**Background**

A delivery operator wants to send parcels to villages and farms where a van trip takes too long. It needs a battery-powered hexacopter that carries one carton, lands by itself, leaves the carton on the ground and flies home. Nobody is at the landing place. At the base, one person loads and prepares the aircraft.

**Goals**

- Carry a 5 kg parcel in a standard carton of 320 x 260 x 200 mm, upright, loaded from above.
- Keep the parcel level while the aircraft pitches up to 20° either way.
- Release it within a second after landing, with a fall of no more than 120 mm on level ground. It must stay held if power to the release fails.
- Fly 20 km on a charge, at about 10 m/s: half with the parcel, half without.
- Lift at least 1.7 times the loaded weight, for gusts and climbing.
- Land on rough ground with some sideways drift.

**Constraints**

- Take-off mass with the parcel: 25 kg at most.
- For transport it must fit a van floor 1,200 mm wide and 2,400 mm long. It is made ready without tools, and without small loose parts that can be lost.
- The drives must be cut in two independent ways, one on the aircraft and one by radio, neither of which relies on the flight computer.
- It flies in light rain.
- Batteries are exchanged at the base and can be isolated by hand.
- Volume: 100 aircraft a year. This is a middle-priced working machine: cost matters, but after reliability.
- The maker is a metal and plastics workshop. It has no composite lay-up, and hard moulds pay only from about 500 pieces a year.

---

**What the parcel and the van demand**

I size for 26.7 kg loaded, not the 25 kg allowed, since the estimated sum of pieces and cables is 25.6 kg. That is 262 N, or 44 N per rotor in hover. The motors must also give a reserve, so I design the structure for 84 N per rotor.

The second load case is a drifting landing: the whole 262 N sideways on one foot. The third is the van, which is narrower than any flying layout with rotors of a useful size.

**A frame with a hole in the middle**

Six arms from a central hub are the usual layout. Here the hub would sit above the carton. With 100 mm under a 200 mm carton, the frame would be at least 300 mm up. I run two rails fore and aft instead, 816 mm apart and 230 mm above the ground, joined by cross tubes ahead of and behind an open bay. The carton sits between them, is loaded from above and leaves through the belly.

The rails carry four rotors at their ends. The two side rotors are on arms.

The rails are 25.4 x 1.2 mm 6061 tube. Carbon tube would save about 0.5 kg, but this shop can't lay up reinforcement round drilled and clamped joints. At the front tee, 84 N x 527 mm = 44 N m. On the bare tube's 527 mm³ that is 84 MPa, well under the alloy's yield of about 275 MPa. A bonded doubler covers the tee, because the screw holes and a 14 mm cable hole lie there.

**Rotors**

The propellers are 710 mm across. Neighbouring shafts are at least 810 mm apart, which leaves 100 mm between discs. A 610 mm propeller would need about 16 % more hover power, since induced power rises as the diameter falls.

Hover takes 1.6 N m at 2,600 rpm, against the motor's 1.8 N m continuous. At 3,600 rpm thrust rises with speed squared to 84 N and takes 3 N m, against 3.2 N m peak. The bell drives the hub directly.

Blades are moulded in glass-filled nylon. Each hand is needed 600 times a year, which pays for two moulds. Each blade turns on a shoulder screw between PTFE washers, and a wave spring squeezed by 0.7 mm at 190 N/mm presses it with 133 N.

The side rotors hang under their arms and the rear ones stand on top. A folded side rotor comes within about 350 mm of the rear shaft, so at one height their blades would meet. The front rotors hang too.

**Folding the side arms**

With fixed arms the aircraft is 1,706 mm wide over the motors. Removable arms would mean loose parts and a power connector to open each time. So each arm folds aft by 95°, with its cable in place.

Peak thrust puts 84 N x 334 mm = 28 N m on the joint. A single hinge pin with play would let the rotor tilt. I use a fork and tongue on both sides of the arm: a 6 mm pin aft, and a stud forward with a cone at each end. The cone seats lie 0.06 mm nearer the rail than the stud, so tightening the lever draws the joint faces shut. Four turns free the stud, a clip keeps the lever on, and an index plunger holds the arm open or folded.

Root and knuckle are milled from 6061. The root is bonded to the rail as well as clamped and pinned, since thrust twists it with 84 N x 400 mm = 34 N m.

**Keeping the carton level**

A fixed bay would tip the parcel with every change of speed. The carton therefore hangs in a cradle on two stub axles, each in two sealed bearings. The pivot lies 10 mm above the middle of the carton, so the weight of an evenly packed one helps to level it. At 20° that is only 49 N x 10 mm x sin 20° = 0.17 N m, so a servo has to do the work.

This 3.2 N m servo drives the cradle through 20 and 60 teeth. That gives about 9 N m at peak and 150°/s. The 3 N m available steadily holds a 5 kg parcel whose centre is 60 mm off (3 N m / 49 N). Rubber buffers stop the swing at ±25°.

**Letting go**

A trapdoor as wide as the carton can't open in 100 mm of height, and neither can two halves of 160 mm. Two narrow ledges can. They hold 26 mm of a centred carton's edge on each side, or 20 mm on one side if it sits against the other, and when open they still clear the ground by 68 mm.

Each ledge has a servo, a 12 mm crank and a link. Shut, the crank lies 7° past dead centre against a stop, so the parcel's weight locks it. Half the parcel on the ledge's inner edge puts about 107 N in the link, 2 mm off the crank's axis: 0.21 N m to start opening, before friction. The crank turns 140° at 460°/s, about 0.3 s.

Proximity switches report shut cranks, and optical switches see the carton leave.

**Legs**

Each leg is a 9.5 mm 7075 bar in a printed nylon strut that flares toward the rail. Sideways on one foot, 262 N x 116 mm = 30 N m at the strut's end, or about 360 MPa in the bar. That is high, but below the yield of about 500 MPa. The saddle sees about 60 N m, so it is bonded to the rail, with two short pins that leave the bore free for cable.

**Power, cables and the two stops**

Four 22.2 V, 22 Ah packs of 2 kg lie in pairs beside the bay, sloping up aft at 42°. Two in series and two strings in parallel give 44.4 V and 1.95 kWh. Hover takes 69 A. The 185 A peak is 93 A per string, through 150 A plugs and fuses. Pulling the four plugs isolates the aircraft.

Motor cables run inside the tubes. Their 11 mm plugs pass every 11.5 mm bush, so finished leads are drawn through. The side cable is gripped in the knuckle and slides in the root, with a free bend in the side bay for the fold.

Each drive has two cut-off transistors in series on the power board. An arming button on the tail feeds one of each pair, and a contact in the radio receiver the other. Either one cuts all six drives without the flight controller. The twelve transistors, each about 10 x 12 mm, take 14 of the board's 109 cm². At 1.5 milliohms each they lose 12 x (11.5 A)² x 0.0015 = 2.4 W in hover.

**How it is made**

- Tubes are sawn and drilled in jigs, whose pin holes place the clamps and the body.
- The plates that carry the parcel are laser-cut aluminium; stringers, decks and shelves are routed laminate.
- Brackets, ribs and guides are printed in PA12, which needs no tool for 100 to 400 of each.
- Nose, tail and cover are thermoformed ASA, bonded to ribs.

Motors, controllers, servos, packs and avionics are bought.

**Assembly and service**

The frame comes first, then arm roots and legs, before any cable lies in the rails. The cradle and bay sides are built on the bench and go in from below. Drives, arms, avionics, decks, fairings and propellers follow. Four quarter-turn studs, turned by their finger wings, free the cover for packs and parcel. Nose and tail unscrew with their ribs.

**Check against the brief**

- Payload and carton: met; the cradle is 266 x 332 mm inside.
- Level to 20°: met, ±25°, for a parcel whose centre lies within 60 mm of the middle. Whether all parcels keep to that must be asked of the operator; if not, the levelling servo must be stronger.
- Release: not shown yet. On servo speed it takes 25° / 150°/s + 140° / 460°/s, about 0.5 s with the cradle centred first. The other 0.5 s must cover sensing the touchdown and the servos' slowing under load, which has to be timed. Locked without power.
- Fall: met, 100 mm.
- Range and speed: to be tested. About 0.85 kWh out and 0.62 kWh back uses 1.47 of 1.95 kWh.
- Lift: 6 x 84 / 262 = 1.9 by calculation, against 1.7. It rests on an estimated 44 N at 2,600 rpm for a new blade, so thrust and torque must be measured on a stand before this counts as met.
- Drifting landing: to be tested, also on rough ground, where the open ledges have only their 68 mm.
- Landing by itself: to be tested. Range finder, landing camera and satellite receivers are in the model; the flight controller's landing program is still to be set up.
- Take-off mass: missed. With common packs of 2.5 kg the pieces would add up to 26.7 kg loaded, so the four packs weigh 2 kg each: 26.7 - 4 x 0.5 = 24.7 kg. At the same 22 Ah that takes denser, dearer cells, rated 10C, or 220 A, for the 93 A per string. The cables come on top: 6.4 m of motor lead at 90 g/m, 2.1 m of pack lead at 100 g/m and 0.1 kg of thinner ones make about 0.9 kg. That is 25.6 kg loaded, or 20.6 kg empty against a budget of 20 kg, so at least 0.6 kg more must come off. Packs of 1.8 kg would give 25.6 - 4 x 0.2 = 24.8 kg, but they need 271 Wh/kg with case and protection. Whether such a pack gives 93 A has to be settled with its maker, and the model doesn't have it. The sum is an estimate, so the first aircraft must be weighed loaded.
- Van: met. Folded width is 1,060 mm, or 1,134 mm with both levers left pointing outward. Length is 2,120 mm with the blades turned fore and aft.
- Made ready without tools: met if the cover studs' detent is light enough. Slotted studs in the cover would need a coin, so each has a wing 16 mm tall and 9 mm wide, narrow enough for the cover's 10 mm holes, since its skin goes on over the studs. Fingers that press 20 N on each side turn it with 20 N x 6 mm = 0.12 N m. The foam washer, squeezed with about 10 N, resists with 10 N x 5.5 mm x 0.5 = 0.03 N m, which leaves 0.09 N m for the detent. The detent's own torque isn't known yet, so "met" holds only if the supplier confirms less than that; otherwise the stud needs a softer detent. The arms fold by hand, and no small parts come off.
- Two stops: met. Button and radio contact work separately and without the flight controller, and each switches its own transistor in every drive. If they shared one, a short in it would leave its drive live until the battery plugs are pulled; with two in series, the other stop still cuts that drive. A short stays hidden until its stop is used, so each stop is tried alone before the day's first flight. From dead drives, first only the button is switched on, then only the radio contact, and no speed controller may sound its start tone either time. A drive that is already live would stay silent and hide the short. The take-off mass and every test still open in this list or below it hold up the aircraft's release.
- Battery isolation and exchange: met, if the cover studs turn by hand as above. The cover then comes off by hand, and the plugs then pull out by hand. With its strap opened, each pack slides up out of the tray.
- Light rain: to be tested. Gutters lead water past the avionics into open side bays.
- Volume: the processes suit 100 a year. Cost: not costed; pieces, bought units and assembly hours have to be priced before release.

Weak spots I accept: the hinge lugs pass the battery tray by 5.7 mm, of which spread and tolerances may take 3.6 mm. A ledge opened with the cradle tilted 8° or more can hit the tray, so the controller first centres it within 5°. Blade strength needs an overspeed test, and fatigue an endurance run over the speeds of a flight, which also sets when blades are replaced. A thrown blade can injure whoever prepares the aircraft, so this one I accept only after both are passed.

design.py (build123d, millimetres) builds the pieces and their assembly, and ends with product, the parts list, where each made piece names the folder of its shop programs. Its other words: bodies: what moves as one, the first standing still; joins: how the copies of a body hold; joints: a tree, each at 0 in the pose drawn; stops: copies that meet at the end of a range; loops: pins that close a linkage; couples: gears, screws, belts and cables; cables: drawn only; order: each copy with the way it comes from, and how far; show: about six seconds of the product at work; carries: the load of its use; yearly: how many are made in a year; spec: the ratings, loads, sizes and flows of such a product; drives: what moves each axis; tools: tool points with their payload; balances: it walks, flies, swims or balances. Part 1 of 4:

FILE: design.py
"""Parcel hexacopter: two rails and two folding arms round a wing-shaped shell, with a levelled cradle that drops its carton through the belly.
x runs aft, the aircraft's left is -y, and the feet stand on z = 0."""
import math
from collections import defaultdict
from contextlib import contextmanager
from functools import cache

from build123d import *


# ---------------------------------------------------------------- sizes

SIDES = (-1, 1)
HAND = {-1: "left", 1: "right"}
M3_CLEAR, M4_CLEAR, M3_SINK, M3_HEAD, PILOT, LEAD_IN = 3.4, 4.5, 6.8, 6.7, 2.3, 0.5  # PILOT takes a 2.9 thread-forming screw

# Frame
RAIL_Y, RAIL_Z, MOTOR_X, SIDE_MOTOR_Y = 408, 230, 705, 808
TUBE_D, TUBE_WALL = 25.4, 1.2
TUBE_R, SEAT_D, SPLIT = TUBE_D / 2, TUBE_D + 0.05, 0.4  # each half of a clamp stops SPLIT short of the tube's middle
CROSS_X, CROSS_HALF = {-1: -178, 1: 190}, 390  # cross tubes ahead of and behind the bay
DOUBLER_D, DOUBLER_WALL, DOUBLER_IN, DOUBLER_OUT = 28.575, 1.5, -18, 36  # 1 1/8 inch tube over the rail, and its ends from the tee
TEE_LIP, TEE_SEAT, TEE_PIN, TEE_FLOOR, TEE_END = 9, 17, 24, 30, 48  # along the plug from the rail's axis
TEE_D, TEE_BORE, TEE_MOUTH, TEE_SCREW_X, TEE_PIN_L = 22.8, 19, 28.8, 6.5, 26
SLEEVE_D, SLEEVE_BORE, SLEEVE_HOLE, SLEEVE_SEAT, SLEEVE_L = 6.35, 4.2, 6.38, 6.4, 33  # dowels the rail to the plug, and takes a tee screw's preload
LEAD_HOLE, LEAD_WAY, GROMMET_OUT = 14, 11.5, 22  # holes of the motor leads, the bore of their grommets, and a hole's place from its tee
GROMMET_X = {end: x + end * GROMMET_OUT for end, x in CROSS_X.items()}  # beyond the span that the side arm twists
CAP_W, CAP_R, CAP_EAR, CAP_HALF, CAP_SCREW, FLANGE = 12, 15, 6.4, 22.5, 18.5, 8.4
CLAMP_W, CLAMP_R, CLAMP_L, CLAMP_TOE, CLAMP_SLIT = 8, 15.5, 36, 11.5, 3.6
CLAMP_TAB, CLAMP_PLATE, CLAMP_PINCH, CLAMP_PLATE_Z = 18, 24.5, 31, 9  # its screws, from the tube's axis

# Motor mount: x outward from the motor's axis, z toward the motor
MOUNT_BACK, MOUNT_WALL, MOUNT_NOSE, MOUNT_HALF, MOUNT_LOW, MOUNT_TOP, MOUNT_RIDGE = -56, -26, 38, 17.5, -8, 15, 13
MOUNT_CAP_X, POCKET_X, POCKET_HALF, POCKET_TOP, CORNER_R = (-50, -33), (-19, 29), 15.5, 11.5, 4.5
ESC_SCREWS, PHASE_X, PHASE_Z, SHAFT_HOLE = ((-22.5, 11.5), (33.5, -5)), 20.5, 4, 12
ESC_FACE, ESC_STEP, ESC_TOP, PLUG_D, PLUG_HOLE, PLUG_L = POCKET_X[0] + 3, -2, 1, 11, 12.5, 12
TUBE_END = 0.5 - MOUNT_WALL  # a tube ends so far short of its motor's axis
MOTOR_D, MOTOR_H, BELL_TOP, MOTOR_CIRCLE, HUB_CIRCLE, HUB_PILOT = 90, 28, 24, 32, 20, 10

# Propeller, 28 x 9.2 inch. Rows: distance from the pivot, chord, thickness, pitch angle, leading edge ahead of the pivot line
PIVOT_R, YOKE_T, YOKE_END_R, POST_X, POST_Y, POST_R, HUB_PLATE_T = 26, 6, 9, 14.5, 12, 3, 2.28
ROOT_R, ROOT_T, ROOT_FLAT, ROOT_L, BLADE_WASHER_T, WAVE_T, WAVE_GAP = 11, 8, 12, 46, 0.5, 0.5, 0.7
POST_H = ROOT_T + 2 * BLADE_WASHER_T + WAVE_GAP
BLADE = [(12, 19, 7.2, 0, 9.5), (24, 23, 7.2, 4, 11), (48, 44, 5.2, 17, 18), (80, 59, 4.3, 19, 23), (115, 60, 4.1, 15.5, 24), (165, 54, 3.7, 12, 22),
         (225, 43, 3, 9.5, 18), (280, 31, 2.4, 8, 12), (312, 21, 2, 7.5, 6), (329, 11, 1.6, 7, 0)]
CAMBER = 0.045  # of the chord
FLUTE_Y, FLUTE_W, FLUTE_FLOOR = (-5.6, 0, 5.6), 1.8, (-1, -0.8, -0.2, 0.7, 2, 2.8)  # cores along the neck, and their floor over the camber line, row by row

# Arm fold: x aft, y outward from the rail's axis
FOLD_Y, FOLD_X, EAR_R, FORK_GAP, FOLD_HALF, NECK_HALF, EAR_ROOT, FACE_X = 66, 23, 7, 16, 15, 14, 20, {-1: -18, 1: 17}
SADDLE_HALF, SADDLE_TOP, ROOT_CAP_X, ROOT_DOWEL_X, NECK_BORE, NECK_FLOOR = 22, 18, 16, 17, 22, 22
TONGUE_T, KNUCKLE_SQUARE, KNUCKLE_L, KNUCKLE_FLOOR, KNUCKLE_PIN, SOCKET_D = 15.9, 20, 46, 6, 14, 25.55
FOLD_ANGLE, HEEL_R, HEEL_BACK, FOLD_PIN_D, FOLD_BUSH_D, NECK_FLARE = 95, 4, 8, 6, 8, 1.5
LOCK_X, LOCK_R, LOCK_D, LOCK_SLOT, LOCK_DRAW = -25, 8, 6.5, 7, 0.06  # the cones' seats lie LOCK_DRAW nearer the rail, and draw the joint faces shut
CONE_D, CONE_DEPTH, CONE_FLOOR, LEVER_HUB, LOCK_TURNS, STUD_DROP, KEYWAY_W, KEYWAY_FLOOR = 12.5, 1.8, 1, 12, 4, 2, 3.175, 1.4
CATCH_LOBE, CATCH_HOLE, CATCH_H, CATCH_LIFT = 5, 4.2, 10, 4.5  # an index plunger holds the arm open or folded
ARM_START = FOLD_Y + KNUCKLE_FLOOR
ARM_L = SIDE_MOTOR_Y - RAIL_Y - TUBE_END - ARM_START
ARM_PIN_X = RAIL_Y + FOLD_Y + KNUCKLE_PIN - SIDE_MOTOR_Y

# Legs: depths below the rail's axis
LEG_X, LEG_LEAN, LEG_OFFSET, LEG_D, LEG_CAP_X, LEG_SADDLE = 275, 9.6, 4, 9.525, 24, 36
LEG_TOP, LEG_L, FOOT_TOP, FOOT_T, SOLE_T, SOLE_L = 17, 183, 180, 14, 3, 30
STRUT, STRUT_WALL = [(8, 24, 30), (45, 22, 20), (114, 19, 16)], 7.5  # rows: depth, length along the rail, width across it
LEG_PIN_D, LEG_PIN_L, LEG_BOSS = 5, 10, 20.5  # one in each wall of the rail, which leaves its bore to the motor lead

# Cradle: x, z from its pivot
PIVOT = (15, 0, 210)
CARTON_X, CARTON_Y, CARTON_H, CARTON_LOW, CARTON_PLAY, SWING = 130, 160, 200, -110, 3, 25
PLATE_T, STRINGER_T, DECK_T = 2.66, 3, 2
CRADLE_Y = CARTON_Y + 6
CRADLE_OUT = CRADLE_Y + PLATE_T
GUIDE_X, ARM_END, ARM_LOW, ARM_TOP, TIE_X, TIE_Z, TIE_D, GUIDE_SCREW_Z = CARTON_X + CARTON_PLAY, 147, 15, 38, 141, 21, 6.35, 31
GUIDE_TOP, GUIDE_FLARE, GUIDE_HALF = 50, 6, 10
BUFFER_X, BUFFER_D, BUFFER_L, STOP_POST_D, STOP_POST_L = 60, 12, 10, 7.94, 29.8  # the upper arms meet rubber buffers at the ends of the swing
AXLE_PILOT, AXLE_FLANGE, AXLE_FLANGE_T, AXLE_SHOULDER, AXLE_D, AXLE_BORE, AXLE_END, AXLE_CIRCLE = 12, 30, 5, 13, 10, 6, 208, 22
BEARING_D, BEARING_W, BEARING_SEAT = 22, 6, 22.03  # sealed 6900 ball bearings, set in retaining compound
HOUSING_D, HOUSING_FLANGE, HOUSING_FLANGE_T, HOUSING_PILOT, HOUSING_LIP, HOUSING_CIRCLE = 27, 42, 5, 25, 19.5, 35
MODULE, WHEEL_TEETH, PINION_TEETH, BACKLASH, WHEEL_W, PINION_W, PINION_L = 1, 60, 20, 0.08, 6, 7, 10.5
WHEEL_WINDOW, WHEEL_WINDOW_CIRCLE = 12, 40
GEAR_CENTRES = MODULE * (WHEEL_TEETH + PINION_TEETH) / 2

# Standard-size servo: z along its output, from the underside of its ears
SERVO_L, SERVO_W, SERVO_AXIS, SERVO_UP, SERVO_DOWN, SERVO_EAR_T, SPLINE_D, SPLINE_TOP, HORN_TOP = 40.4, 20, 10.1, 10, 26.7, 2.5, 5.9, 15.4, 17.5
SERVO_MID = SERVO_AXIS - SERVO_L / 2
SERVO_HOLES = [(SERVO_MID + a * 49.5 / 2, b * 5) for a in SIDES for b in SIDES]
SPLINE_GRIP = 3.4

# Release: the hinge and the release axis are (y, z), the bracket's screws and the eyes (x, z)
LEDGE_IN, LEDGE_OUT, LEDGE_IN_X, LEDGE_OUT_X, LEDGE_T, LEDGE_OPEN = 134, 193, 136, 160, 2.28, 90
HINGE, RELEASE_AXIS, RELEASE_X = (180, -96), (181.8, -55), -4
LEVER, LEVER_ANGLE, CRANK, LINK, LINK_T, LINK_R = 15, -30, 12, 37.9, 4.76, 4.5
LUG_T, LUG_X, LUG_SCREW_Y, EYE_W, PIN_L, BACK_T = 6.35, 100, (175.5, 186), 4.6, 5, 2.5
LUG_TAP, LUG_DRILL = 6.5, 7.5
CRANK_X = RELEASE_X - HORN_TOP
LUG_PLACES = (-LUG_X, CRANK_X + LUG_T / 2, LUG_X)
EYE_X, BLOCK_SCREW_X, BLOCK_SCREW_Z = LUG_X + (LUG_T + PIN_L) / 2, 7.5, -82
BRACKET_SCREWS, CARTON_EYE, CRANK_EYE = ((-29, -55), (-29, -86), (28, -80)), (-80, 26), (CRANK_X - 4, -72)
CRANK_SWITCH, CARTON_SWITCH, SWITCH_GAP = (8, 18, 5), (26, 10, 6), 0.7
CRANK_SWITCH_TAP, CARTON_SWITCH_TAPS = 5, [(s * 9.5, 0) for s in SIDES]

# Bay sides, packs and decks
BAY_Y, PLATE_HALF = 196, 15
BAY_OUT = BAY_Y + PLATE_T
BEARING_Y = BAY_Y - 2 * BEARING_W
PACK_L, PACK_W, PACK_H, PACK_WALL, PACK_LEAD_Z, PACK_SLOPE, PACK_CORNER = 200, 64, 91, 1.2, 18, 42, (-118, 134)
TRAY_T, TRAY_R, TRAY_W, TRAY_L, TRAY_SIDE, TRAY_SIDE_X, TRAY_END_W, TRAY_LIP = 1.21, 1.5, 139.4, 185, 60, (5, 140), 122, 16
TRAY_STUDS, STUD_HOLE, STRAP_X, STRAP_W = ((118, 23), (88, 50)), 3, 152, 25
PAD_L, PAD_W, PAD_T, PAD_X, PAD_Z = 110, 12, 4.5, 72, (23, 50)  # 6 mm foam takes up the packs' 2 mm of scatter and their swelling
TRAY_WINDOW, TRAY_WINDOW_X = (110, 40, 12), 78
TRAY_Y, STRINGER_Y = BAY_OUT + TRAY_W / 2, BAY_OUT + TRAY_W
INNER_Y, OUTER_Y, SHELF_CLAMP_Y = BAY_Y - CLAMP_W / 2, STRINGER_Y + STRINGER_T + CLAMP_W / 2, 90
DECK_Z, SHELF_Z = RAIL_Z - CLAMP_R - DECK_T, RAIL_Z + CLAMP_R
SHELF_TOP, DECK_CLAMPS = SHELF_Z + DECK_T, ((-1, OUTER_Y), (1, OUTER_Y), (1, INNER_Y))
PANEL_X, PANEL_SCREW_Z, SOCKET_Z, SOCKET_SCREW, POLE = 128, (222, 238), 258, 18.5, 6.5
SOCKET_Y = [TRAY_Y + s * PACK_W / 2 for s in SIDES]
DECK_EDGE, KNEE_X, KNEE_SCREW_Z, KNEE_SCREW_Y, KNEE_TOP = 390, (-122, 140), (222, 233), (33, 42), 252  # knees hold each deck and the cover
STRINGER_OUT, STRINGER_WINDOW_X = STRINGER_Y + STRINGER_T, (0, 48)
COMB_X, COMB_SCREW_Z, TRUNK_Z, CRADLE_LEAD_Z = (-128, 20), 242, 263, 251
COMB_REACH, COMB_SLOTS = 20, ((TRUNK_Z, 4.2, 2.4), (CRADLE_LEAD_Z, 3.2, 1.1))  # rows: height, width, throat
LANE_Y, LANE_PITCH = 180.5, 3.7  # the leads along each side of the bay, from the innermost

# Shell. Rows: y, leading edge x, trailing edge x and z, crown z, belly z, bluntness above
WING = [(0, -342, 308, 296, 410, 172, 0.26, 0.55), (66, -330, 302, 290, 404, 173, 0.28, 0.56), (130, -306, 290, 278, 388, 176, 0.31, 0.60),
        (200, -278, 270, 262, 360, 184, 0.36, 0.66), (265, -252, 250, 249, 328, 192, 0.42, 0.74), (320, -229, 234, 239, 302, 198, 0.50, 0.82),
        (355, -215, 224, 234, 284, 202, 0.60, 0.87), (378, -207, 218, 231, 271, 206, 0.78, 0.89), (393, -202, 214, 230, 258, 210, 0.95, 0.90)]
CROWN_X, KEEL_X, TIP_Y, SKIN, SEAM, BOND = 30, -50, 383, 1.5, 1, 0.2
NOSE_SEAM, NOSE_LIP, TAIL_SEAM, TAIL_LIP, LIP_Y, LIP_SWEEP = -183, -147, 187, 170, 162, 0.75
SEAM_X, COVER_LOW = {-1: NOSE_SEAM, 1: TAIL_SEAM}, RAIL_Z + TUBE_R + 0.8
BLISTER_X, BLISTER_Y, BLISTER_Z, BLISTER_H, BLISTER_FRONT, BLISTER_BACK, BLISTER_HALF = -42, 265, 255, 95, 68, 118, 87
BLISTER_ROWS = [(0, 1), (0.35, 0.975), (0.65, 0.92), (0.84, 0.82), (0.94, 0.66), (0.985, 0.45), (1, 0.2)]  # share of the height, share of the plan
RIB_LAP, TAB_T, COVER_RIB_Y, GUTTER_DEPTH, REAR_LEAD_X = 4, 3.5, 368, 6.5, 210.5
LATCHES = [(x, s * COVER_RIB_Y) for s in SIDES for x in KNEE_X]  # the cover's quarter-turn studs
LATCH_SEAT, LATCH_FLOOR, LATCH_TOP, LATCH_WING, LATCH_HOLE, LATCH_WELL, LATCH_WASHER_T, RECEPTACLE_D, RECEPTACLE_L = 249, 262, 271, 16, 10, 14, 2, 12, 12

# Avionics
LENS_HOLE, CAMERA_X, CAMERA_H, LIDAR_X, LIDAR_EYE_Y = 13, -311, 24, 230, 8.5
CAMERA_Z = SHELF_Z - CAMERA_H / 2
CAMERA_SCREWS, MODEM_SCREWS, LIDAR_SCREWS = [(CAMERA_X, s * 6) for s in SIDES], [(-268, 0), (-222, 0)], [(LIDAR_X, s * 15) for s in SIDES]
AVIONICS_X, ISOLATOR_H, GNSS_AT = -220, 8, (-205, 124)
ISOLATORS = [(a * 29, b * 35) for a in SIDES for b in SIDES]
BOARD_X, BOARD_L, BOARD_W, BOARD_T, STANDOFF_H = 220, 64, 170, 2, 10
BOARD_Z = SHELF_TOP + STANDOFF_H
BOARD_HOLES = [(s * 27, v) for s in SIDES for v in (-80, 0, 80)]
OUTLET_U, OUTLET_V, SIGNAL_U, SIGNAL_V, INLET_U, INLET_V = (0, 12, 24), 46, (-6, 6, 18), 79, -21, (38, 66)  # on the board, from its middle
TERMINAL_W, TERMINAL_H, TERMINAL_HOLE, LUG_OFFSET, LUG_PALM, LUG_TOP = 13, 7, 7.2, 9, 1.2, 10  # screw terminals of the pack leads
FEED_U, FEED_V, LINK_AT, CUT_AT, STOP_AT = 27, (-19.5, 10.5, 19.5), (-9.5, 46), (15.6, -3), (15.6, 6.2)
PACK_PLUG, MOTOR_PLUG, PHASE_PLUG, SIGNAL_PLUG, CRADLE_PLUG = (27, 13, 22, 12), (15.6, 8.2, 8, 7), (12.5, 5.4, 8, 5), (9, 4.4, 5, 4), (17, 5, 5, 4)  # length, width, grip, nose
CONTROLLER, REGULATOR, SERVO_REGULATOR, RECEIVER = (48, 60, 18), (36, 20, 12), (36, 48, 16), (56, 40, -13)
CONTROLLER_TAPS, REGULATOR_TAPS = [(a * 16, b * 22) for a in SIDES for b in SIDES], [(s * 11, 0) for s in SIDES]
GNSS_TAPS, RECEIVER_TAPS = [(0, s * 15) for s in SIDES], [(s * 22, -s * 12) for s in SIDES]
REGULATOR_X, REGULATOR_Y, SERVO_REGULATOR_Y = 226, (112, 138), -126
RADIO_X, RADIO_CAP_X, RADIO_TOP, RADIO_SIZE, RADIO_SCREW_Z = 222, 10.5, -29, (30, 22, 90), -41
LAMP_AT, RADIO_LEAD_AT, RADIO_PLUG_Z = (-128, -358), (150, -243), 122
BUTTON_AT, BUTTON_LEAN, BUTTON_HOLE, BUTTON_L = (238, 0, 353.3), 27.5, 12.2, 22  # on the tail's back, 265 from the nearest blade tip
RECEIVER_AT, DECK_AERIAL_AT, TAIL_AERIAL_AT, HOLDER_LOW = (124, 339), (88, 378), (207.5, 262), -12
RECEIVER_LEAD_AT, COAX_AT, LIDAR_LEAD_AT = (104, 326), (118, 326), (LIDAR_X + 8, -93)


# ---------------------------------------------------------------- shapes that many pieces use

class Block(BasePartObject):
    """A box between two values on each axis."""

    def __init__(self, x0, x1, y0, y1, z0, z1, mode=Mode.ADD):
        corner = Plane((min(x0, x1), min(y0, y1), min(z0, z1)))
        super().__init__(Solid.make_box(abs(x1 - x0), abs(y1 - y0), abs(z1 - z0), corner), mode=mode)


class Rod(BasePartObject):
    """A cylinder between two points; a bare number is a height on the z axis."""

    def __init__(self, d, start, end, mode=Mode.ADD):
        a, b = (Vector(0, 0, p) if isinstance(p, (int, float)) else Vector(p) for p in (start, end))
        super().__init__(Solid.make_cylinder(d / 2, (b - a).length, Plane(a, z_dir=b - a)), mode=mode)


class Bore(BasePartObject):
    """A round hole between two points; a bare number is a height on the z axis."""

    def __init__(self, d, start, end):
        a, b = (Vector(0, 0, p) if isinstance(p, (int, float)) else Vector(p) for p in (start, end))
        super().__init__(Solid.make_cylinder(d / 2, (b - a).length, Plane(a, z_dir=b - a)), mode=Mode.SUBTRACT)


class LeadIn(BasePartObject):
    """The chamfer or countersink at a hole's mouth; inward is the way of the hole."""

    def __init__(self, d, mouth, inward=(0, 0, -1), size=LEAD_IN):
        super().__init__(Solid.make_cone(d / 2 + size, d / 2 - LEAD_IN, size + LEAD_IN, Plane(mouth, z_dir=inward)), mode=Mode.SUBTRACT)


class Turned(BasePartObject):
    """A profile of (diameter, z) points, revolved about z."""

    def __init__(self, profile, mode=Mode.ADD):
        face = Face(Wire.make_polygon([(d / 2, 0, z) for d, z in profile]))
        super().__init__(Solid.revolve(face, 360, Axis.Z), mode=mode)


class Outline(BaseSketchObject):
    """A polygon; a third number rounds that corner."""

    def __init__(self, corners, mode=Mode.ADD):
        face = Face(Wire.make_polygon([c[:2] for c in corners]))
        for corner in corners:
            if len(corner) > 2:
                face = face.fillet_2d(corner[2], [face.vertices().sort_by_distance(corner[:2])[0]])
        super().__init__(face if face.normal_at().Z > 0 else -face, mode=mode)


class Belt(BaseSketchObject):
    """The outline of a belt round circles (x, y, radius), given anticlockwise."""

    def __init__(self, circles, mode=Mode.ADD):
        pairs, edges = list(zip(circles, circles[1:] + circles[:1])), []
        turns = [math.atan2(b[1] - a[1], b[0] - a[0]) - math.acos((a[2] - b[2]) / math.dist(a[:2], b[:2])) for a, b in pairs]
        rim = lambda c, t: (c[0] + c[2] * math.cos(t), c[1] + c[2] * math.sin(t))
        for (a, b), t, u in zip(pairs, turns, turns[1:] + turns[:1]):
            edges.append(Edge.make_line(rim(a, t), rim(b, t)))
            if b[2]:
                edges.append(Edge.make_three_point_arc(rim(b, t), rim(b, t + (u - t) % math.tau / 2), rim(b, u)))
        super().__init__(Face(Wire(edges)), mode=mode)


def polar(radius, angle, centre=(0, 0)):
    return centre[0] + radius * math.cos(math.radians(angle)), centre[1] + radius * math.sin(math.radians(angle))


def bolt_circle(d, count=4, start=45, centre=(0, 0)):
    return [polar(d / 2, start + 360 * k / count, centre) for k in range(count)]


def shifted(points, *centres):
    return [(x + u, y + v) for x, y in centres for u, v in points]


def both_sides(half):
    """An outline from the half of it that lies at +y."""
    return half + [(x, -y, *r) for x, y, *r in reversed(half)]


def at(origin, z=(0, 0, 1), x=None):
    """A place, by its origin and the ways of its z and x axes."""
    return Plane(origin, x_dir=x or ((0, 1, 0) if z[0] else (1, 0, 0)), z_dir=z).location


# ---------------------------------------------------------------- frame

def tee_holes(x, end):
    return [(SLEEVE_HOLE, x + s * TEE_SCREW_X, (0, 1, 0), True) for s in SIDES] + [(LEAD_HOLE, x + end * GROMMET_OUT, (0, 1, 0), False)]


# Holes of the tubes: diameter, x, side that it enters from, through both walls. A rail's +y faces the bay, and a cross tube's faces away from it
RAIL_HOLES = ([(3.1, s * (MOTOR_X + MOUNT_CAP_X[1]), (0, 0, 1), True) for s in SIDES]
              + [(LEG_PIN_D, s * LEG_X, (0, 1, 0), True) for s in SIDES]
              + [(4.1, s * ROOT_DOWEL_X, (0, -1, 0), False) for s in SIDES]
              + [hole for end, x in CROSS_X.items() for hole in tee_holes(x, end)] + [(LEAD_HOLE, 0, (0, 1, 0), True)])
CROSS_HOLES = ([(3.1, s * y, (0, wall, 0), False) for s in SIDES for y, wall in ((SHELF_CLAMP_Y, -1), (INNER_Y, 1), (OUTER_Y, 1))]
               + [(4, s * (RAIL_Y - TEE_PIN), (0, 0, 1), True) for s in SIDES])
ARM_HOLES = [(3.1, MOUNT_CAP_X[1], (0, 0, 1), False), (3.1, ARM_PIN_X, (0, 0, 1), True)]
DOUBLER_HOLES = tee_holes(0, 1)


def tube(start, end, holes, outside=TUBE_D, wall=TUBE_WALL):
    with BuildPart() as part:
        with BuildSketch(Plane.YZ.offset(start)):
            Circle(outside / 2)
            Circle(outside / 2 - wall, mode=Mode.SUBTRACT)
        extrude(amount=end - start)
        for d, x, side, through in holes:
            Bore(d, Vector(x, 0, 0) + Vector(side) * outside, Vector(x, 0, 0) - Vector(side) * outside * through)
    return part.part


def make_rail():
    return tube(TUBE_END - MOTOR_X, MOTOR_X - TUBE_END, RAIL_HOLES)


def make_rail_doubler():
    """Bonded over the rail where its moment is highest, round the tee's holes and the motor lead's."""
    return tube(DOUBLER_IN, DOUBLER_OUT, DOUBLER_HOLES, DOUBLER_D, DOUBLER_WALL)


def make_cross_tube():
    """Its pin holes place and clock the plate clamps, and so the whole body."""
    return tube(-CROSS_HALF, CROSS_HALF, CROSS_HOLES)


def make_arm_tube():
    """Measured from its motor's axis. The holes for the mount's pin and the knuckle's lie in one plane."""
    return tube(-TUBE_END - ARM_L, -TUBE_END, ARM_HOLES)


TEE_PROFILE = [(TEE_D - 2, TEE_END), (TEE_D, TEE_END - 1), (TEE_D, RAIL_Y - CROSS_HALF), (25, RAIL_Y - CROSS_HALF), (25, TEE_LIP)]


def make_tee_plug():
    """Bonded and pinned into a cross tube; its mouth is bonded to the rail's doubler, and both sleeves are screwed down on flat seats."""
    with BuildPart() as plug:
        Turned([(0, TEE_END), *TEE_PROFILE, (0, TEE_LIP)])
        Bore(TEE_BORE, TEE_FLOOR, TEE_END)
        Bore(TEE_MOUTH, (-TUBE_D, 0, 0), (TUBE_D, 0, 0))
        Bore(4, (0, -TUBE_R, TEE_PIN), (0, TUBE_R, TEE_PIN))
        with Locations([(s * TEE_SCREW_X, 0) for s in SIDES]):
            Bore(4, 0, TEE_FLOOR)
            Bore(SLEEVE_SEAT, 0, TEE_SEAT)
    return plug.part


def make_tee_sleeve():
    with BuildPart() as sleeve:
        Rod(SLEEVE_D, 0, SLEEVE_L)
        Bore(SLEEVE_BORE, 0, SLEEVE_L)
    return sleeve.part


def make_clamp_cap():
    """The tube lies along z; the cap is on its -y side."""
    with BuildPart() as cap:
        with BuildSketch() as profile:
            Circle(CAP_R)
            Outline([(-CAP_HALF, 0), (-CAP_HALF, -CAP_EAR, 1), (CAP_HALF, -CAP_EAR, 1), (CAP_HALF, 0)])
            fillet([v for v in profile.vertices() if abs(v.Y + CAP_EAR) < 0.01 and abs(v.X) < CAP_R], 2.6)
            Outline([(-30, -SPLIT), (30, -SPLIT), (30, 30), (-30, 30)], mode=Mode.SUBTRACT)
            Circle(TUBE_R, mode=Mode.SUBTRACT)
        extrude(amount=CAP_W / 2, both=True)
        for s in SIDES:
            Bore(M3_CLEAR, (s * CAP_SCREW, 0, 0), (s * CAP_SCREW, -CAP_R, 0))
    return cap.part


def make_plate_clamp():
    """A slit collar on a cross tube (along z). Decks and shelves are screwed to its -y jaw, and a shell rib's tabs to both."""
    with BuildPart() as clamp:
        with BuildSketch():
            Belt([(0, 0, CLAMP_R), (CLAMP_L - 2, 2 - CLAMP_R, 2), (CLAMP_L - 2, CLAMP_TOE - 2, 2), (CLAMP_TAB + 4, CLAMP_R - 4, 4)])
            Circle(SEAT_D / 2, mode=Mode.SUBTRACT)
            Rectangle(CLAMP_L, CLAMP_SLIT, align=(Align.MIN, Align.CENTER), mode=Mode.SUBTRACT)
            with Locations([(CLAMP_PLATE, s * CLAMP_PLATE_Z) for s in SIDES]):
                Circle(1.5, mode=Mode.SUBTRACT)
        extrude(amount=CLAMP_W / 2, both=True)
        LeadIn(SEAT_D, (0, 0, CLAMP_W / 2))
        Bore(3, 0, (-CLAMP_R, 0, 0))  # the pin that places it
        Bore(3, (CLAMP_TAB, -CLAMP_R, 0), (CLAMP_TAB, CLAMP_R, 0))
        Bore(M3_CLEAR, (CLAMP_PINCH, -CLAMP_R, 0), (CLAMP_PINCH, 0, 0))
        Bore(3, (CLAMP_PINCH, 0, 0), (CLAMP_PINCH, CLAMP_R, 0))
    return clamp.part


# ---------------------------------------------------------------- legs

def leg_point(depth, aside=0):
    """(x, z) on a leg's axis, so far below the rail's, or beside it."""
    return LEG_OFFSET + depth * math.tan(math.radians(LEG_LEAN)) + aside, -depth


LEG_PLACE = Pos(leg_point(LEG_TOP)[0], 0, -LEG_TOP) * Rot(0, 180 - LEG_LEAN, 0)
SOLE_DEPTH = RAIL_Z - SOLE_T


def saddle(half, caps):
    """The printed half of a clamp under a rail, with inserts for its caps."""
    with BuildPart() as part:
        with BuildSketch(Plane.YZ):
            Outline([(-16, -SPLIT), (-16, -16.5, 12), (16, -16.5, 12), (16, -SPLIT)])
        extrude(amount=half, both=True)
        for x in caps:
            Block(x - CAP_W / 2, x + CAP_W / 2, -CAP_HALF - 1, CAP_HALF + 1, -SPLIT, -FLANGE - 1)
            with Locations([(x, s * CAP_SCREW) for s in SIDES]):
                Bore(4, 0, -FLANGE - 1)
        Bore(TUBE_D - 0.04, (-half, 0, 0), (half, 0, 0))  # the nylon springs onto the rail
    return part.part


def make_leg_bracket():
    """The strut flares across the rail, for a landing with drift; the leg runs up to the saddle."""
    with BuildPart() as bracket:
        for depth, long, wide in STRUT:
            with BuildSketch(Plane.XY.offset(-depth)):
                with Locations((leg_point(depth, STRUT_WALL - long / 2)[0], 0)):
                    RectangleRounded(long, wide, 5)
        loft()
        Bore(TUBE_D + 1, (-LEG_SADDLE, 0, 0), (LEG_SADDLE, 0, 0))
        add(saddle(LEG_SADDLE, (-LEG_CAP_X, LEG_CAP_X)))
        for s in SIDES:
            with BuildSketch(Plane.XZ.offset(s * (TUBE_R + 0.2))):
                Outline(window(-11, 11, -9, 7, 5))
            extrude(amount=s * (LEG_BOSS - TUBE_R - 0.2))
        Bore(LEG_PIN_D, (0, -LEG_BOSS, 0), (0, LEG_BOSS, 0))
        with Locations(LEG_PLACE):
            Bore(LEG_D + 0.25, 0, LEG_L)
            Bore(4, -8, 0)  # lets powder and glue out
    return bracket.part


def make_leg():
    with BuildPart() as leg:
        Rod(LEG_D, 0, LEG_L)
    return leg.part


def make_foot():
    """A stirrup on the leg's end."""
    with BuildPart() as foot:
        with BuildSketch(Plane.XZ):
            Outline([leg_point(FOOT_TOP, -7), (*leg_point(SOLE_DEPTH, -20), 4), (*leg_point(SOLE_DEPTH, 21), 4), leg_point(FOOT_TOP, 7)])
            Outline([(*leg_point(FOOT_TOP + 21, -5), 2), (*leg_point(SOLE_DEPTH - 7, -11), 2), (*leg_point(SOLE_DEPTH - 7, 12), 2), (*leg_point(FOOT_TOP + 21, 5), 2)], mode=Mode.SUBTRACT)
        extrude(amount=FOOT_T / 2, both=True)
        with Locations(LEG_PLACE):
            Bore(LEG_D + 0.25, 0, LEG_L)
    return foot.part


def make_sole():
    with BuildPart() as sole:
        with BuildSketch():
            RectangleRounded(SOLE_L, FOOT_T, 3)
        extrude(amount=SOLE_T)
    return sole.part


# ---------------------------------------------------------------- arm fold

def heel_point(turn):
    """Where the heel meets the root's neck, turned back about the fold's pin."""
    back, down = NECK_HALF + HEEL_R - FOLD_X, -HEEL_BACK
    return polar(math.hypot(back, down), math.degrees(math.atan2(down, back)) + turn, (FOLD_X, FOLD_Y))


CATCH_OPEN, CATCH_FOLDED = heel_point(FOLD_ANGLE), heel_point(2 * FOLD_ANGLE)
LOCK_SEAT = (LOCK_X, FOLD_Y - LOCK_DRAW)


def between_ears(side):
    """The room in front of a joint face, where the other half of the fold lies."""
    with BuildSketch() as room:
        with Locations(((FOLD_X + LOCK_X) / 2, FOLD_Y + side * LOCK_R)):
            Rectangle(FOLD_X - LOCK_X, 2 * LOCK_R)
        for x, radius in ((FOLD_X, EAR_R), (LOCK_X, LOCK_R)):
            with Locations((x, FOLD_Y)):
                Circle(radius, mode=Mode.SUBTRACT)
        with Locations(((FACE_X[1] + FACE_X[-1]) / 2, FOLD_Y + side * LOCK_R)):
            Rectangle(FACE_X[1] - FACE_X[-1], 2 * LOCK_R)
    return room.sketch


def make_arm_root():
    """A saddle on the rail, a hollow neck, and a fork on each side: aft for the pin, forward for the lock."""
    with BuildPart() as root:
        with BuildSketch():
            Belt([(NECK_HALF, FOLD_Y - EAR_ROOT, 0), (*CATCH_OPEN, CATCH_LOBE), (FOLD_X, FOLD_Y, EAR_R), (LOCK_X, FOLD_Y, LOCK_R), (-NECK_HALF, FOLD_Y - EAR_ROOT, 0)])
            Rectangle(2 * NECK_HALF, FOLD_Y, align=(Align.CENTER, Align.MIN))
            add(between_ears(1), mode=Mode.SUBTRACT)
            Belt([(*p, LOCK_SLOT / 2) for p in (LOCK_SEAT, polar(2 * LOCK_R, 86, LOCK_SEAT))], mode=Mode.SUBTRACT)  # the stud swings out here
        extrude(amount=FOLD_HALF, both=True)
        Block(-SADDLE_HALF, SADDLE_HALF, 0, SADDLE_TOP, -FOLD_HALF, FOLD_HALF)
        fillet([e for e in root.edges().filter_by(Axis.Z) if abs(abs(e.center().X) - NECK_HALF) < 0.01], CORNER_R)
        Block(-SADDLE_HALF, SADDLE_HALF, 0, FLANGE, -CAP_HALF, CAP_HALF)
        Block(-40, 40, -1, SPLIT, -30, 30, mode=Mode.SUBTRACT)
        Bore(SEAT_D, (-40, 0, 0), (40, 0, 0))
        Bore(NECK_BORE, (0, NECK_FLOOR, 0), (0, FOLD_Y, 0))
        Bore(LEAD_HOLE, (0, 0, 0), (0, FOLD_Y, 0))
        for s in SIDES:
            Block(s * NECK_HALF, s * 40, FOLD_Y - EAR_ROOT - 5, FOLD_Y + 10, -FORK_GAP / 2, FORK_GAP / 2, mode=Mode.SUBTRACT)
            Bore(4, (s * ROOT_DOWEL_X, 0, 0), (s * ROOT_DOWEL_X, SADDLE_TOP + CORNER_R, 0))
            for z in (-CAP_SCREW, CAP_SCREW):
                Bore(3, (s * ROOT_CAP_X, 0, z), (s * ROOT_CAP_X, FLANGE, z))
        Bore(FOLD_PIN_D, (FOLD_X, FOLD_Y, -20), (FOLD_X, FOLD_Y, 20))
        Bore(6, (*CATCH_OPEN, -20), (*CATCH_OPEN, 20))
        LeadIn(NECK_BORE, (0, FOLD_Y, 0), (0, -1, 0), NECK_FLARE)
        for s in SIDES:
            LeadIn(FOLD_PIN_D, (FOLD_X, FOLD_Y, s * FOLD_HALF), (0, 0, -s))
            LeadIn(LOCK_SLOT, (*LOCK_SEAT, s * FOLD_HALF), (0, 0, -s), (CONE_D - LOCK_SLOT) / 2)
    return root.part


def make_arm_knuckle():
    """The socket of the arm tube. Its heel meets the root's neck when the arm is folded, and has a hole for the catch at each end of the fold."""
    web = FOLD_Y + KNUCKLE_SQUARE - 6
    with BuildPart() as knuckle:
        with BuildSketch() as tongue:
            Belt([(FOLD_HALF, web, 0), (-FOLD_HALF, web, 0), (LOCK_X, FOLD_Y, LOCK_R), (FOLD_X, FOLD_Y, EAR_R), (*CATCH_FOLDED, HEEL_R)])
            with Locations((0, FOLD_Y + KNUCKLE_SQUARE / 2)):
                Rectangle(2 * FOLD_HALF, KNUCKLE_SQUARE)
            fillet([v for v in tongue.vertices() if abs(v.Y - web) < 0.01], 6)
            add(between_ears(-1), mode=Mode.SUBTRACT)
            Belt([(FOLD_X, FOLD_Y, EAR_R), (*CATCH_OPEN, HEEL_R)])
            SlotArc(Edge.make_three_point_arc(CATCH_OPEN, heel_point(1.5 * FOLD_ANGLE), CATCH_FOLDED), 2 * HEEL_R)
        extrude(amount=TONGUE_T / 2, both=True)
        Block(*FACE_X.values(), 0, FOLD_Y, -FOLD_HALF, FOLD_HALF, mode=Mode.SUBTRACT)
        Block(-FOLD_HALF, FOLD_HALF, FOLD_Y, FOLD_Y + KNUCKLE_SQUARE, -FOLD_HALF, FOLD_HALF)
        Rod(2 * FOLD_HALF - 0.4, (0, FOLD_Y, 0), (0, FOLD_Y + KNUCKLE_L, 0))
        Bore(SOCKET_D, (0, ARM_START, 0), (0, FOLD_Y + KNUCKLE_L, 0))
        Bore(LEAD_HOLE, (0, FOLD_Y, 0), (0, ARM_START, 0))
        for d, place in ((FOLD_BUSH_D, (FOLD_X, FOLD_Y)), (LOCK_D, (LOCK_X, FOLD_Y)), (CATCH_HOLE, CATCH_OPEN), (CATCH_HOLE, CATCH_FOLDED), (3, (0, FOLD_Y + KNUCKLE_PIN))):
            Bore(d, (*place, -FOLD_HALF), (*place, FOLD_HALF))
        Bore(3, (LOCK_X - LOCK_R, FOLD_Y, 0), (LOCK_X, FOLD_Y, 0))  # the stud's key pin
        LeadIn(FOLD_BUSH_D, (FOLD_X, FOLD_Y, -TONGUE_T / 2), (0, 0, 1))
        LeadIn(SOCKET_D, (0, FOLD_Y + KNUCKLE_L, 0), (0, -1, 0))
    return knuckle.part


STUD_GROOVE = (3.2, FOLD_HALF + CONE_FLOOR + LEVER_HUB + LOCK_TURNS, 0.7)  # for an E-clip DIN 6799 3.2, which keeps the lever on
STUD_THREAD = (STUD_GROOVE[1] - 0.5, FOLD_HALF - 0.5)
STUD_TIP = [(3.4, STUD_GROOVE[1] + 2.2), (4, STUD_GROOVE[1] + 1.9), (4, STUD_THREAD[0]), (5, STUD_THREAD[0]), (6, STUD_THREAD[0] - 0.5), (6, STUD_THREAD[1] - 2)]
STUD_SHANK = [(LOCK_D - 0.03, STUD_THREAD[1] - 2.5), (LOCK_D - 0.03, CONE_DEPTH - FOLD_HALF), (CONE_D - 2 * CONE_DEPTH, CONE_DEPTH - FOLD_HALF),
              (CONE_D, -FOLD_HALF), (CONE_D, -FOLD_HALF - 2)]
KEYWAY = (-0.3, STUD_DROP - (KEYWAY_W - 3) / 2)


def make_lock_stud():
    """Its plain shank slides in the tongue, keyed by a pin; its cone head seats in the lower ear, and drops clear when the lever is slackened."""
    d, z, width = STUD_GROOVE
    with BuildPart() as stud:
        Turned([(0, STUD_TIP[0][1]), *STUD_TIP, *STUD_SHANK, (0, STUD_SHANK[-1][1])])
        Turned([(d, z), (9, z), (9, z + width), (d, z + width)], mode=Mode.SUBTRACT)
        with BuildSketch(Plane.YZ.offset(KEYWAY_FLOOR)):
            Belt([(0, end, KEYWAY_W / 2) for end in KEYWAY])
        extrude(amount=LOCK_D, mode=Mode.SUBTRACT)
    return stud.part


CONE_CUP, CONE_BORE, CONE_TOP = 10.1, 6.6, 3.8
CONE_PROFILE = [(CONE_D - 2 * CONE_DEPTH, -CONE_DEPTH), (CONE_D, 0), (CONE_D, CONE_TOP)]


def make_lock_cone():
    """Bonded over the lever's collar; it seats in the upper ear."""
    with BuildPart() as cone:
        Turned([(CONE_BORE, -CONE_DEPTH), *CONE_PROFILE, (CONE_BORE, CONE_TOP)])
        Bore(CONE_CUP, CONE_FLOOR, CONE_TOP)
    return cone.part


PIN_GROOVE = (5, FOLD_HALF + 0.1, 0.8)  # for an E-clip DIN 6799 5: diameter, start, width
PIN_PROFILE = [(5, FOLD_HALF + 3.5), (FOLD_PIN_D - 0.02, FOLD_HALF + 3), (FOLD_PIN_D - 0.02, -FOLD_HALF), (9, -FOLD_HALF), (9, -FOLD_HALF - 2.5)]


def make_fold_pin():
    d, z, width = PIN_GROOVE
    with BuildPart() as pin:
        Turned([(0, PIN_PROFILE[0][1]), *PIN_PROFILE, (0, PIN_PROFILE[-1][1])])
        Turned([(d, z), (9, z), (9, z + width), (d, z + width)], mode=Mode.SUBTRACT)
    return pin.part


BUSH_BORE = FOLD_PIN_D + 0.1  # closes by 0.05 as the bush is pressed in
BUSH_PROFILE = [(FOLD_BUSH_D - 0.5, 7.7), (FOLD_BUSH_D + 0.05, 7), (FOLD_BUSH_D + 0.05, -7.7)]


def make_fold_bush():
    with BuildPart() as bush:
        Turned([(BUSH_BORE, BUSH_PROFILE[0][1]), *BUSH_PROFILE, (BUSH_BORE, BUSH_PROFILE[-1][1])])
    return bush.part


# ---------------------------------------------------------------- rotors

def pod_outline():
    return both_sides([(MOUNT_WALL, MOUNT_HALF), (MOUNT_NOSE, MOUNT_HALF, 12)])


def make_motor_mount():
    """Half a clamp on the tube's end, and a pod under the motor for its speed controller."""
    with BuildPart() as mount:
        with BuildSketch(Plane.XY.offset(MOUNT_LOW)):
            Outline(pod_outline())
        extrude(amount=MOUNT_TOP - MOUNT_LOW)
        with BuildSketch(Plane.XY.offset(SPLIT)):
            Outline(both_sides([(MOUNT_BACK, CAP_HALF, 2), (MOUNT_WALL, CAP_HALF), (MOUNT_WALL, MOUNT_HALF, CORNER_R), (0, MOUNT_HALF)]))
        extrude(amount=FLANGE - SPLIT)
        with BuildSketch(Plane.XY.offset(FLANGE)):
            Outline(both_sides([(MOUNT_BACK, MOUNT_RIDGE - 0.5), (MOUNT_WALL, MOUNT_RIDGE - 0.5, CORNER_R), (MOUNT_WALL, MOUNT_HALF), (0, MOUNT_HALF)]))
        extrude(amount=MOUNT_TOP - FLANGE)
        with BuildSketch(Plane.XY.offset(MOUNT_LOW)):
            Outline(both_sides([(x, POCKET_HALF, CORNER_R) for x in POCKET_X]))
        extrude(amount=POCKET_TOP - MOUNT_LOW, mode=Mode.SUBTRACT)
        Bore(SEAT_D, (MOUNT_BACK, 0, 0), (MOUNT_WALL, 0, 0))
        Bore(PLUG_HOLE, (MOUNT_WALL, 0, 0), (0, 0, 0))
        Bore(SHAFT_HOLE, 0, MOUNT_TOP)
        Bore(LEAD_HOLE, (PHASE_X, 0, 0), (PHASE_X, 0, MOUNT_TOP))
        Bore(3, (MOUNT_CAP_X[1], 0, 0), (MOUNT_CAP_X[1], 0, MOUNT_TOP))  # the pin that keeps the motor upright
        with Locations(bolt_circle(MOTOR_CIRCLE)):
            Bore(M4_CLEAR, 0, MOUNT_TOP)
        with Locations([(x, s * CAP_SCREW) for x in MOUNT_CAP_X for s in SIDES]):
            Bore(3, 0, FLANGE)
        with Locations(*ESC_SCREWS):
            Bore(3, MOUNT_LOW, MOUNT_LOW + 7)
            Bore(2.5, MOUNT_LOW, MOUNT_LOW + 9)
    return mount.part


def hub_outline():
    with BuildSketch() as outline:
        x, y = POST_X - POST_R, POST_Y - POST_R
        Belt([(PIVOT_R, 0, YOKE_END_R), (x, y, POST_R), (-x, y, POST_R), (-PIVOT_R, 0, YOKE_END_R), (-x, -y, POST_R), (x, -y, POST_R)])
    return outline.sketch


def make_hub():
    """The yoke under the blade roots; its post carries the plate and ends the blades' fold."""
    with BuildPart() as hub:
        extrude(hub_outline(), YOKE_T)
        with BuildSketch(Plane.XY.offset(YOKE_T)):
            RectangleRounded(2 * POST_X, 2 * POST_Y, POST_R)
        extrude(amount=POST_H)
        Bore(HUB_PILOT, 0, YOKE_T + POST_H)
        LeadIn(HUB_PILOT, (0, 0, 0), (0, 0, 1))
        with Locations(bolt_circle(HUB_CIRCLE)):
            Bore(M3_CLEAR, 0, YOKE_T + POST_H)
        with Locations([(s * PIVOT_R, 0) for s in SIDES]):
            Bore(5, 0, YOKE_T)
    return hub.part


def make_hub_plate():
    with BuildPart() as plate:
        extrude(hub_outline(), HUB_PLATE_T)
        Bore(HUB_PILOT, 0, HUB_PLATE_T)
        with Locations(bolt_circle(HUB_CIRCLE)):
            Bore(M3_CLEAR, 0, HUB_PLATE_T)
        with Locations([(s * PIVOT_R, 0) for s in SIDES]):
            Bore(6.1, 0, HUB_PLATE_T)
    return plate.part


def blade_fold():
    """The angle at which a blade's root meets the corner of the hub's post."""
    back, aside = PIVOT_R - POST_X + POST_R, POST_Y - POST_R
    return round(math.degrees(math.atan2(back, aside) + math.acos((ROOT_R + POST_R) / math.hypot(back, aside))), 1)


def blade_rows():
    return even(BLADE, 28, lambda a, b: b[0] - a[0])


def blade_blend(row):
    """0 at the oval neck, 1 where the aerofoil is whole."""
    return max(0, min(1, (row[0] - BLADE[0][0]) / 45))


def blade_point(row, spin, along, up=0.0):
    """A point of a blade's section: a share of the chord behind the leading edge, and a height over the camber line."""
    x, chord, _, pitch, lead = row
    ahead, up = lead - along * chord, up + 4 * CAMBER * chord * blade_blend(row) ** 2 * max(0, along * (1 - along))
    return Vector(x, spin * ahead * math.cos(math.radians(pitch)), ahead * math.sin(math.radians(pitch)) + up)


def blade_hollow(spin):
    """The root is cored from above: round its pivot's boss, and by flutes that leave whole ribs along the neck and run out on a shallow slope."""
    with BuildPart() as hollow:
        with BuildSketch(Plane.XY.offset(FLUTE_FLOOR[0] - 0.2)):
            Circle(8)
        extrude(amount=ROOT_T + 1, taper=-2)
        fillet(hollow.edges().group_by(Axis.Z)[0], 1)
        for y in FLUTE_Y:
            for row, up in zip([(3, *BLADE[0][1:]), *blade_rows()[1:]], FLUTE_FLOOR):
                floor, half = blade_point(row, spin, (row[4] - spin * y) / row[1], up).Z, FLUTE_W / 2
                with BuildSketch(Plane.YZ.offset(row[0])):
                    Outline([(y - half, floor, 0.7), (y + half, floor, 0.7), (y + half + 0.25, floor + 7), (y - half - 0.25, floor + 7)])
            loft(ruled=True)
        Turned([(0, -2), (11.4, -2), (10.8, ROOT_T), (0, ROOT_T)], mode=Mode.SUBTRACT)
    return hollow.part


def blade(spin):
    """spin is 1 for a rotor that turns anticlockwise, seen from above. Blades are paired within 0.1 g, and each rotor is balanced on its motor."""
    sections = []
    for row in blade_rows():
        points = []
        for turn in (k * math.tau / 16 for k in range(16)):
            along = (1 - math.cos(turn)) / 2
            taper = 0.9 * blade_blend(row)
            half = math.sin(turn) * (0.6 + (row[2] / 2 - 0.6) * (1 - taper * (along - 0.35)))
            points.append(blade_point(row, spin, along, half))
        sections.append(closed_curve(points))
    with BuildPart() as part:
        with BuildSketch():
            Belt([(0, 0, ROOT_R), (ROOT_FLAT, 6 - ROOT_R, 6), (ROOT_L - 3, 0, 3), (ROOT_FLAT, ROOT_R - 6, 6)])
        extrude(amount=ROOT_T / 2, both=True, taper=2)
        with BuildSketch(Plane.XZ):  # the root runs out into the neck on two ramps
            Outline(both_sides([(-2 * ROOT_R, ROOT_T), (2 * ROOT_FLAT, ROOT_T / 2), (ROOT_L, 0.5)]))
        extrude(amount=2 * ROOT_R, both=True, mode=Mode.INTERSECT)
        add(Solid.make_loft(sections))
        add(blade_hollow(spin), mode=Mode.SUBTRACT)
        Bore(6.1, -ROOT_T, ROOT_T)
    return part.part


def make_blade_cw():
    return blade(-1)


def make_blade_ccw():
    return blade(1)

# ---------------------------------------------------------------- cradle

def plate(corners, thickness, holes, windows=(), sunk=()):
    """A flat piece on z = 0. Holes are (diameter, x, y), windows are outlines, and sunk are the places of screws that lie flush in its top."""
    with BuildPart() as part:
        with BuildSketch():
            Outline(corners)
            for window in windows:
                Outline(window, mode=Mode.SUBTRACT)
            for d, x, y in [*holes, *((M3_CLEAR, *p) for p in sunk)]:
                with Locations((x, y)):
                    Circle(d / 2, mode=Mode.SUBTRACT)
        extrude(amount=thickness)
        for p in sunk:
            LeadIn(M3_CLEAR, (*p, thickness), size=(M3_SINK - M3_CLEAR) / 2)
    return part.part


def window(x0, x1, y0, y1, radius):
    return [(x0, y0, radius), (x1, y0, radius), (x1, y1, radius), (x0, y1, radius)]


FLUSH_SCREWS = {"axle": bolt_circle(AXLE_CIRCLE, 3, 90), "bracket": BRACKET_SCREWS, "blocks": [(s * EYE_X + k * BLOCK_SCREW_X, BLOCK_SCREW_Z) for s in SIDES for k in SIDES],
                "crank switch": [(CRANK_EYE[0], CRANK_EYE[1] - CRANK_SWITCH_TAP)], "carton switch": [(CARTON_EYE[0] + x, CARTON_EYE[1]) for x, _ in CARTON_SWITCH_TAPS]}
FLUSH_HOLES = [p for points in FLUSH_SCREWS.values() for p in points]


def make_cradle_side():
    """An upper arm for the ties, a hanger, and a beam for the ledge. The carton slides down its inner face, so all screws there are countersunk."""
    half = [(148, -104, 4), (142, -73, 6), (27, -49, 18), (27, ARM_LOW, 30), (ARM_END, ARM_LOW, 3), (ARM_END, ARM_TOP, 3)]
    holes = [(AXLE_PILOT, 0, 0), (6, *CARTON_EYE)] + [(M3_CLEAR, s * TIE_X, z) for s in SIDES for z in (TIE_Z, GUIDE_SCREW_Z)]
    return plate(half + [(-x, *rest) for x, *rest in reversed(half)], PLATE_T, holes, [window(-86, -44, -92, -74, 6)], FLUSH_HOLES)


def make_cradle_tie():
    with BuildPart() as tie:
        Rod(TIE_D, -CRADLE_Y, CRADLE_Y)
        for s in SIDES:
            Bore(3, s * CRADLE_Y, s * (CRADLE_Y - 8))
            Bore(2.5, s * CRADLE_Y, s * (CRADLE_Y - 10))
    return tie.part


def carton_guide(side):
    """A corner piece on a tie (along y). Its slopes lead the carton in; the side one flares over the cradle side, and ends flush with it."""
    inner, outer, low, edge, top = GUIDE_X - TIE_X, ARM_END - TIE_X, ARM_LOW - TIE_Z, ARM_TOP - TIE_Z + 0.2, GUIDE_TOP - TIE_Z
    face, mouth = side * GUIDE_HALF, side * (GUIDE_HALF + GUIDE_FLARE)
    with BuildPart() as guide:
        with BuildSketch(Plane.XZ.offset(face)):
            Outline([(inner, low, 2), (outer, low, 2), (outer, edge), (2, top), (inner + GUIDE_FLARE, top), (inner, edge - 4, 4)])
        extrude(amount=-(face + mouth + side * 1.2))
        Block(inner, outer, face, 2 * mouth, low, edge, mode=Mode.SUBTRACT)
        with BuildSketch(Plane.YZ):
            Outline([(face, edge), (mouth + side * 1.2, edge), (mouth + side * 1.2, top), (mouth, top), (face, edge + 1.2)])
        extrude(amount=inner - 14)
        Bore(TIE_D + 0.25, (0, -GUIDE_HALF, 0), (0, GUIDE_HALF, 0))
        Bore(PILOT, (0, -GUIDE_HALF, GUIDE_SCREW_Z - TIE_Z), (0, GUIDE_HALF, GUIDE_SCREW_Z - TIE_Z))
    return guide.part


def make_carton_guide_left():
    return carton_guide(-1)


def make_carton_guide_right():
    return carton_guide(1)


# Profiles of the pivot's pieces: z is the distance from the aircraft's middle
AXLE_GROOVE = (9.6, BAY_Y, 1.1)  # for a circlip DIN 471 10 x 1
WHEEL_Y = CRADLE_OUT + AXLE_FLANGE_T
AXLE_PROFILE = [(AXLE_D - 1, AXLE_END), (AXLE_D - 0.01, AXLE_END - 1), (AXLE_D - 0.01, BEARING_Y), (AXLE_SHOULDER - 0.6, BEARING_Y), (AXLE_SHOULDER - 0.04, BEARING_Y - 0.5),
                (AXLE_SHOULDER - 0.04, WHEEL_Y), (AXLE_FLANGE, WHEEL_Y), (AXLE_FLANGE, CRADLE_OUT)]
AXLE_BACK = [(AXLE_PILOT - 1.1, CRADLE_Y + 0.3), (AXLE_PILOT - 0.1, CRADLE_Y + 0.8), (AXLE_PILOT - 0.1, CRADLE_OUT)]
HOUSING_PROFILE = [(HOUSING_D - 1, BEARING_Y), (HOUSING_D, BEARING_Y + 0.5), (HOUSING_D, BAY_Y - HOUSING_FLANGE_T), (HOUSING_FLANGE, BAY_Y - HOUSING_FLANGE_T), (HOUSING_FLANGE, BAY_Y)]
HOUSING_BACK = [(HOUSING_PILOT - 1.1, BAY_OUT - 0.2), (HOUSING_PILOT - 0.1, BAY_OUT - 0.7), (HOUSING_PILOT - 0.1, BAY_Y)]
HOUSING_BORE = [(BEARING_D + 0.6, BEARING_Y), (BEARING_SEAT, BEARING_Y + 0.5), (BEARING_SEAT, BAY_Y), (HOUSING_LIP, BAY_Y), (HOUSING_LIP, BAY_OUT - 0.2)]


def make_stub_axle():
    with BuildPart() as axle:
        Turned([(AXLE_BORE, AXLE_END), *AXLE_PROFILE, *AXLE_BACK[::-1], (AXLE_BORE, AXLE_BACK[0][1])])
        d, z, width = AXLE_GROOVE
        Turned([(d, z), (12, z), (12, z + width), (d, z + width)], mode=Mode.SUBTRACT)
        with Locations(bolt_circle(AXLE_CIRCLE, 6, 30)):
            Bore(3, CRADLE_OUT, WHEEL_Y)
    return axle.part


def make_bearing_housing():
    with BuildPart() as housing:
        Turned([*HOUSING_PROFILE, *HOUSING_BACK[::-1], *HOUSING_BORE[::-1]])
        with Locations(bolt_circle(HOUSING_CIRCLE)):
            Bore(3, BAY_Y - HOUSING_FLANGE_T, BAY_Y)
    return housing.part


def gear_outline(teeth):
    """Involute teeth of 20 degrees, one of them on +x."""
    pitch = MODULE * teeth / 2
    base, root, tip = pitch * math.cos(math.radians(20)), pitch - 1.25 * MODULE, pitch + MODULE
    involute = lambda r: math.tan(a := math.acos(min(base / r, 1))) - a
    half = lambda r: math.degrees((math.pi * MODULE / 2 - BACKLASH) / (2 * pitch) + involute(pitch) - involute(r))
    low, edges = max(base, root), []
    for turn in (360 * k / teeth for k in range(teeth)):
        for s in SIDES:
            edges.append(Edge.make_three_point_arc(*(polar(r, turn + s * half(r)) for r in (low, pitch, tip))))
            if low > root:
                edges.append(Edge.make_line(*(polar(r, turn + s * half(low)) for r in (root, low))))
        edges.append(Edge.make_line(*(polar(tip, turn + s * half(tip)) for s in SIDES)))
        edges.append(Edge.make_line(polar(root, turn + half(low)), polar(root, turn + 360 / teeth - half(low))))
    return Face(Wire(edges))


def make_gear_wheel():
    with BuildPart() as wheel:
        extrude(gear_outline(WHEEL_TEETH), WHEEL_W, dir=(0, 0, 1))
        Bore(AXLE_SHOULDER, 0, WHEEL_W)
        LeadIn(AXLE_SHOULDER, (0, 0, 0), (0, 0, 1))
        with Locations(bolt_circle(AXLE_CIRCLE, 6, 30)):
            Bore(M3_CLEAR, 0, WHEEL_W)
        with Locations(bolt_circle(WHEEL_WINDOW_CIRCLE, 6, 0)):
            Bore(WHEEL_WINDOW, 0, WHEEL_W)
    return wheel.part


PINION_HUB, SPLINE_TEETH, SPLINE_DEPTH, SPLINE_PLAY = 12, 25, 0.3, 0.03


def serration(play=0.0):
    """The corners of the servo's 25T spline."""
    return [polar(SPLINE_D / 2 + play - SPLINE_DEPTH * (k % 2), 180 * k / SPLINE_TEETH) for k in range(2 * SPLINE_TEETH)]


def make_pinion():
    """Broached for the servo's spline; a screw holds it on."""
    with BuildPart() as pinion:
        extrude(gear_outline(PINION_TEETH), PINION_W, dir=(0, 0, 1))
        Rod(PINION_HUB, PINION_W, PINION_L)
        with BuildSketch():
            Outline(serration(SPLINE_PLAY))
        extrude(amount=PINION_L, mode=Mode.SUBTRACT)
    return pinion.part


NUT_PLATE_T, NUT_PLATE_HOLES = 3.04, [(0, across) for _, across in SERVO_HOLES[:2]]


def make_nut_plate():
    """Behind each ear of the levelling servo."""
    return plate(window(-3.5, 3.5, -9, 9, 2), NUT_PLATE_T, [(3, *p) for p in NUT_PLATE_HOLES])
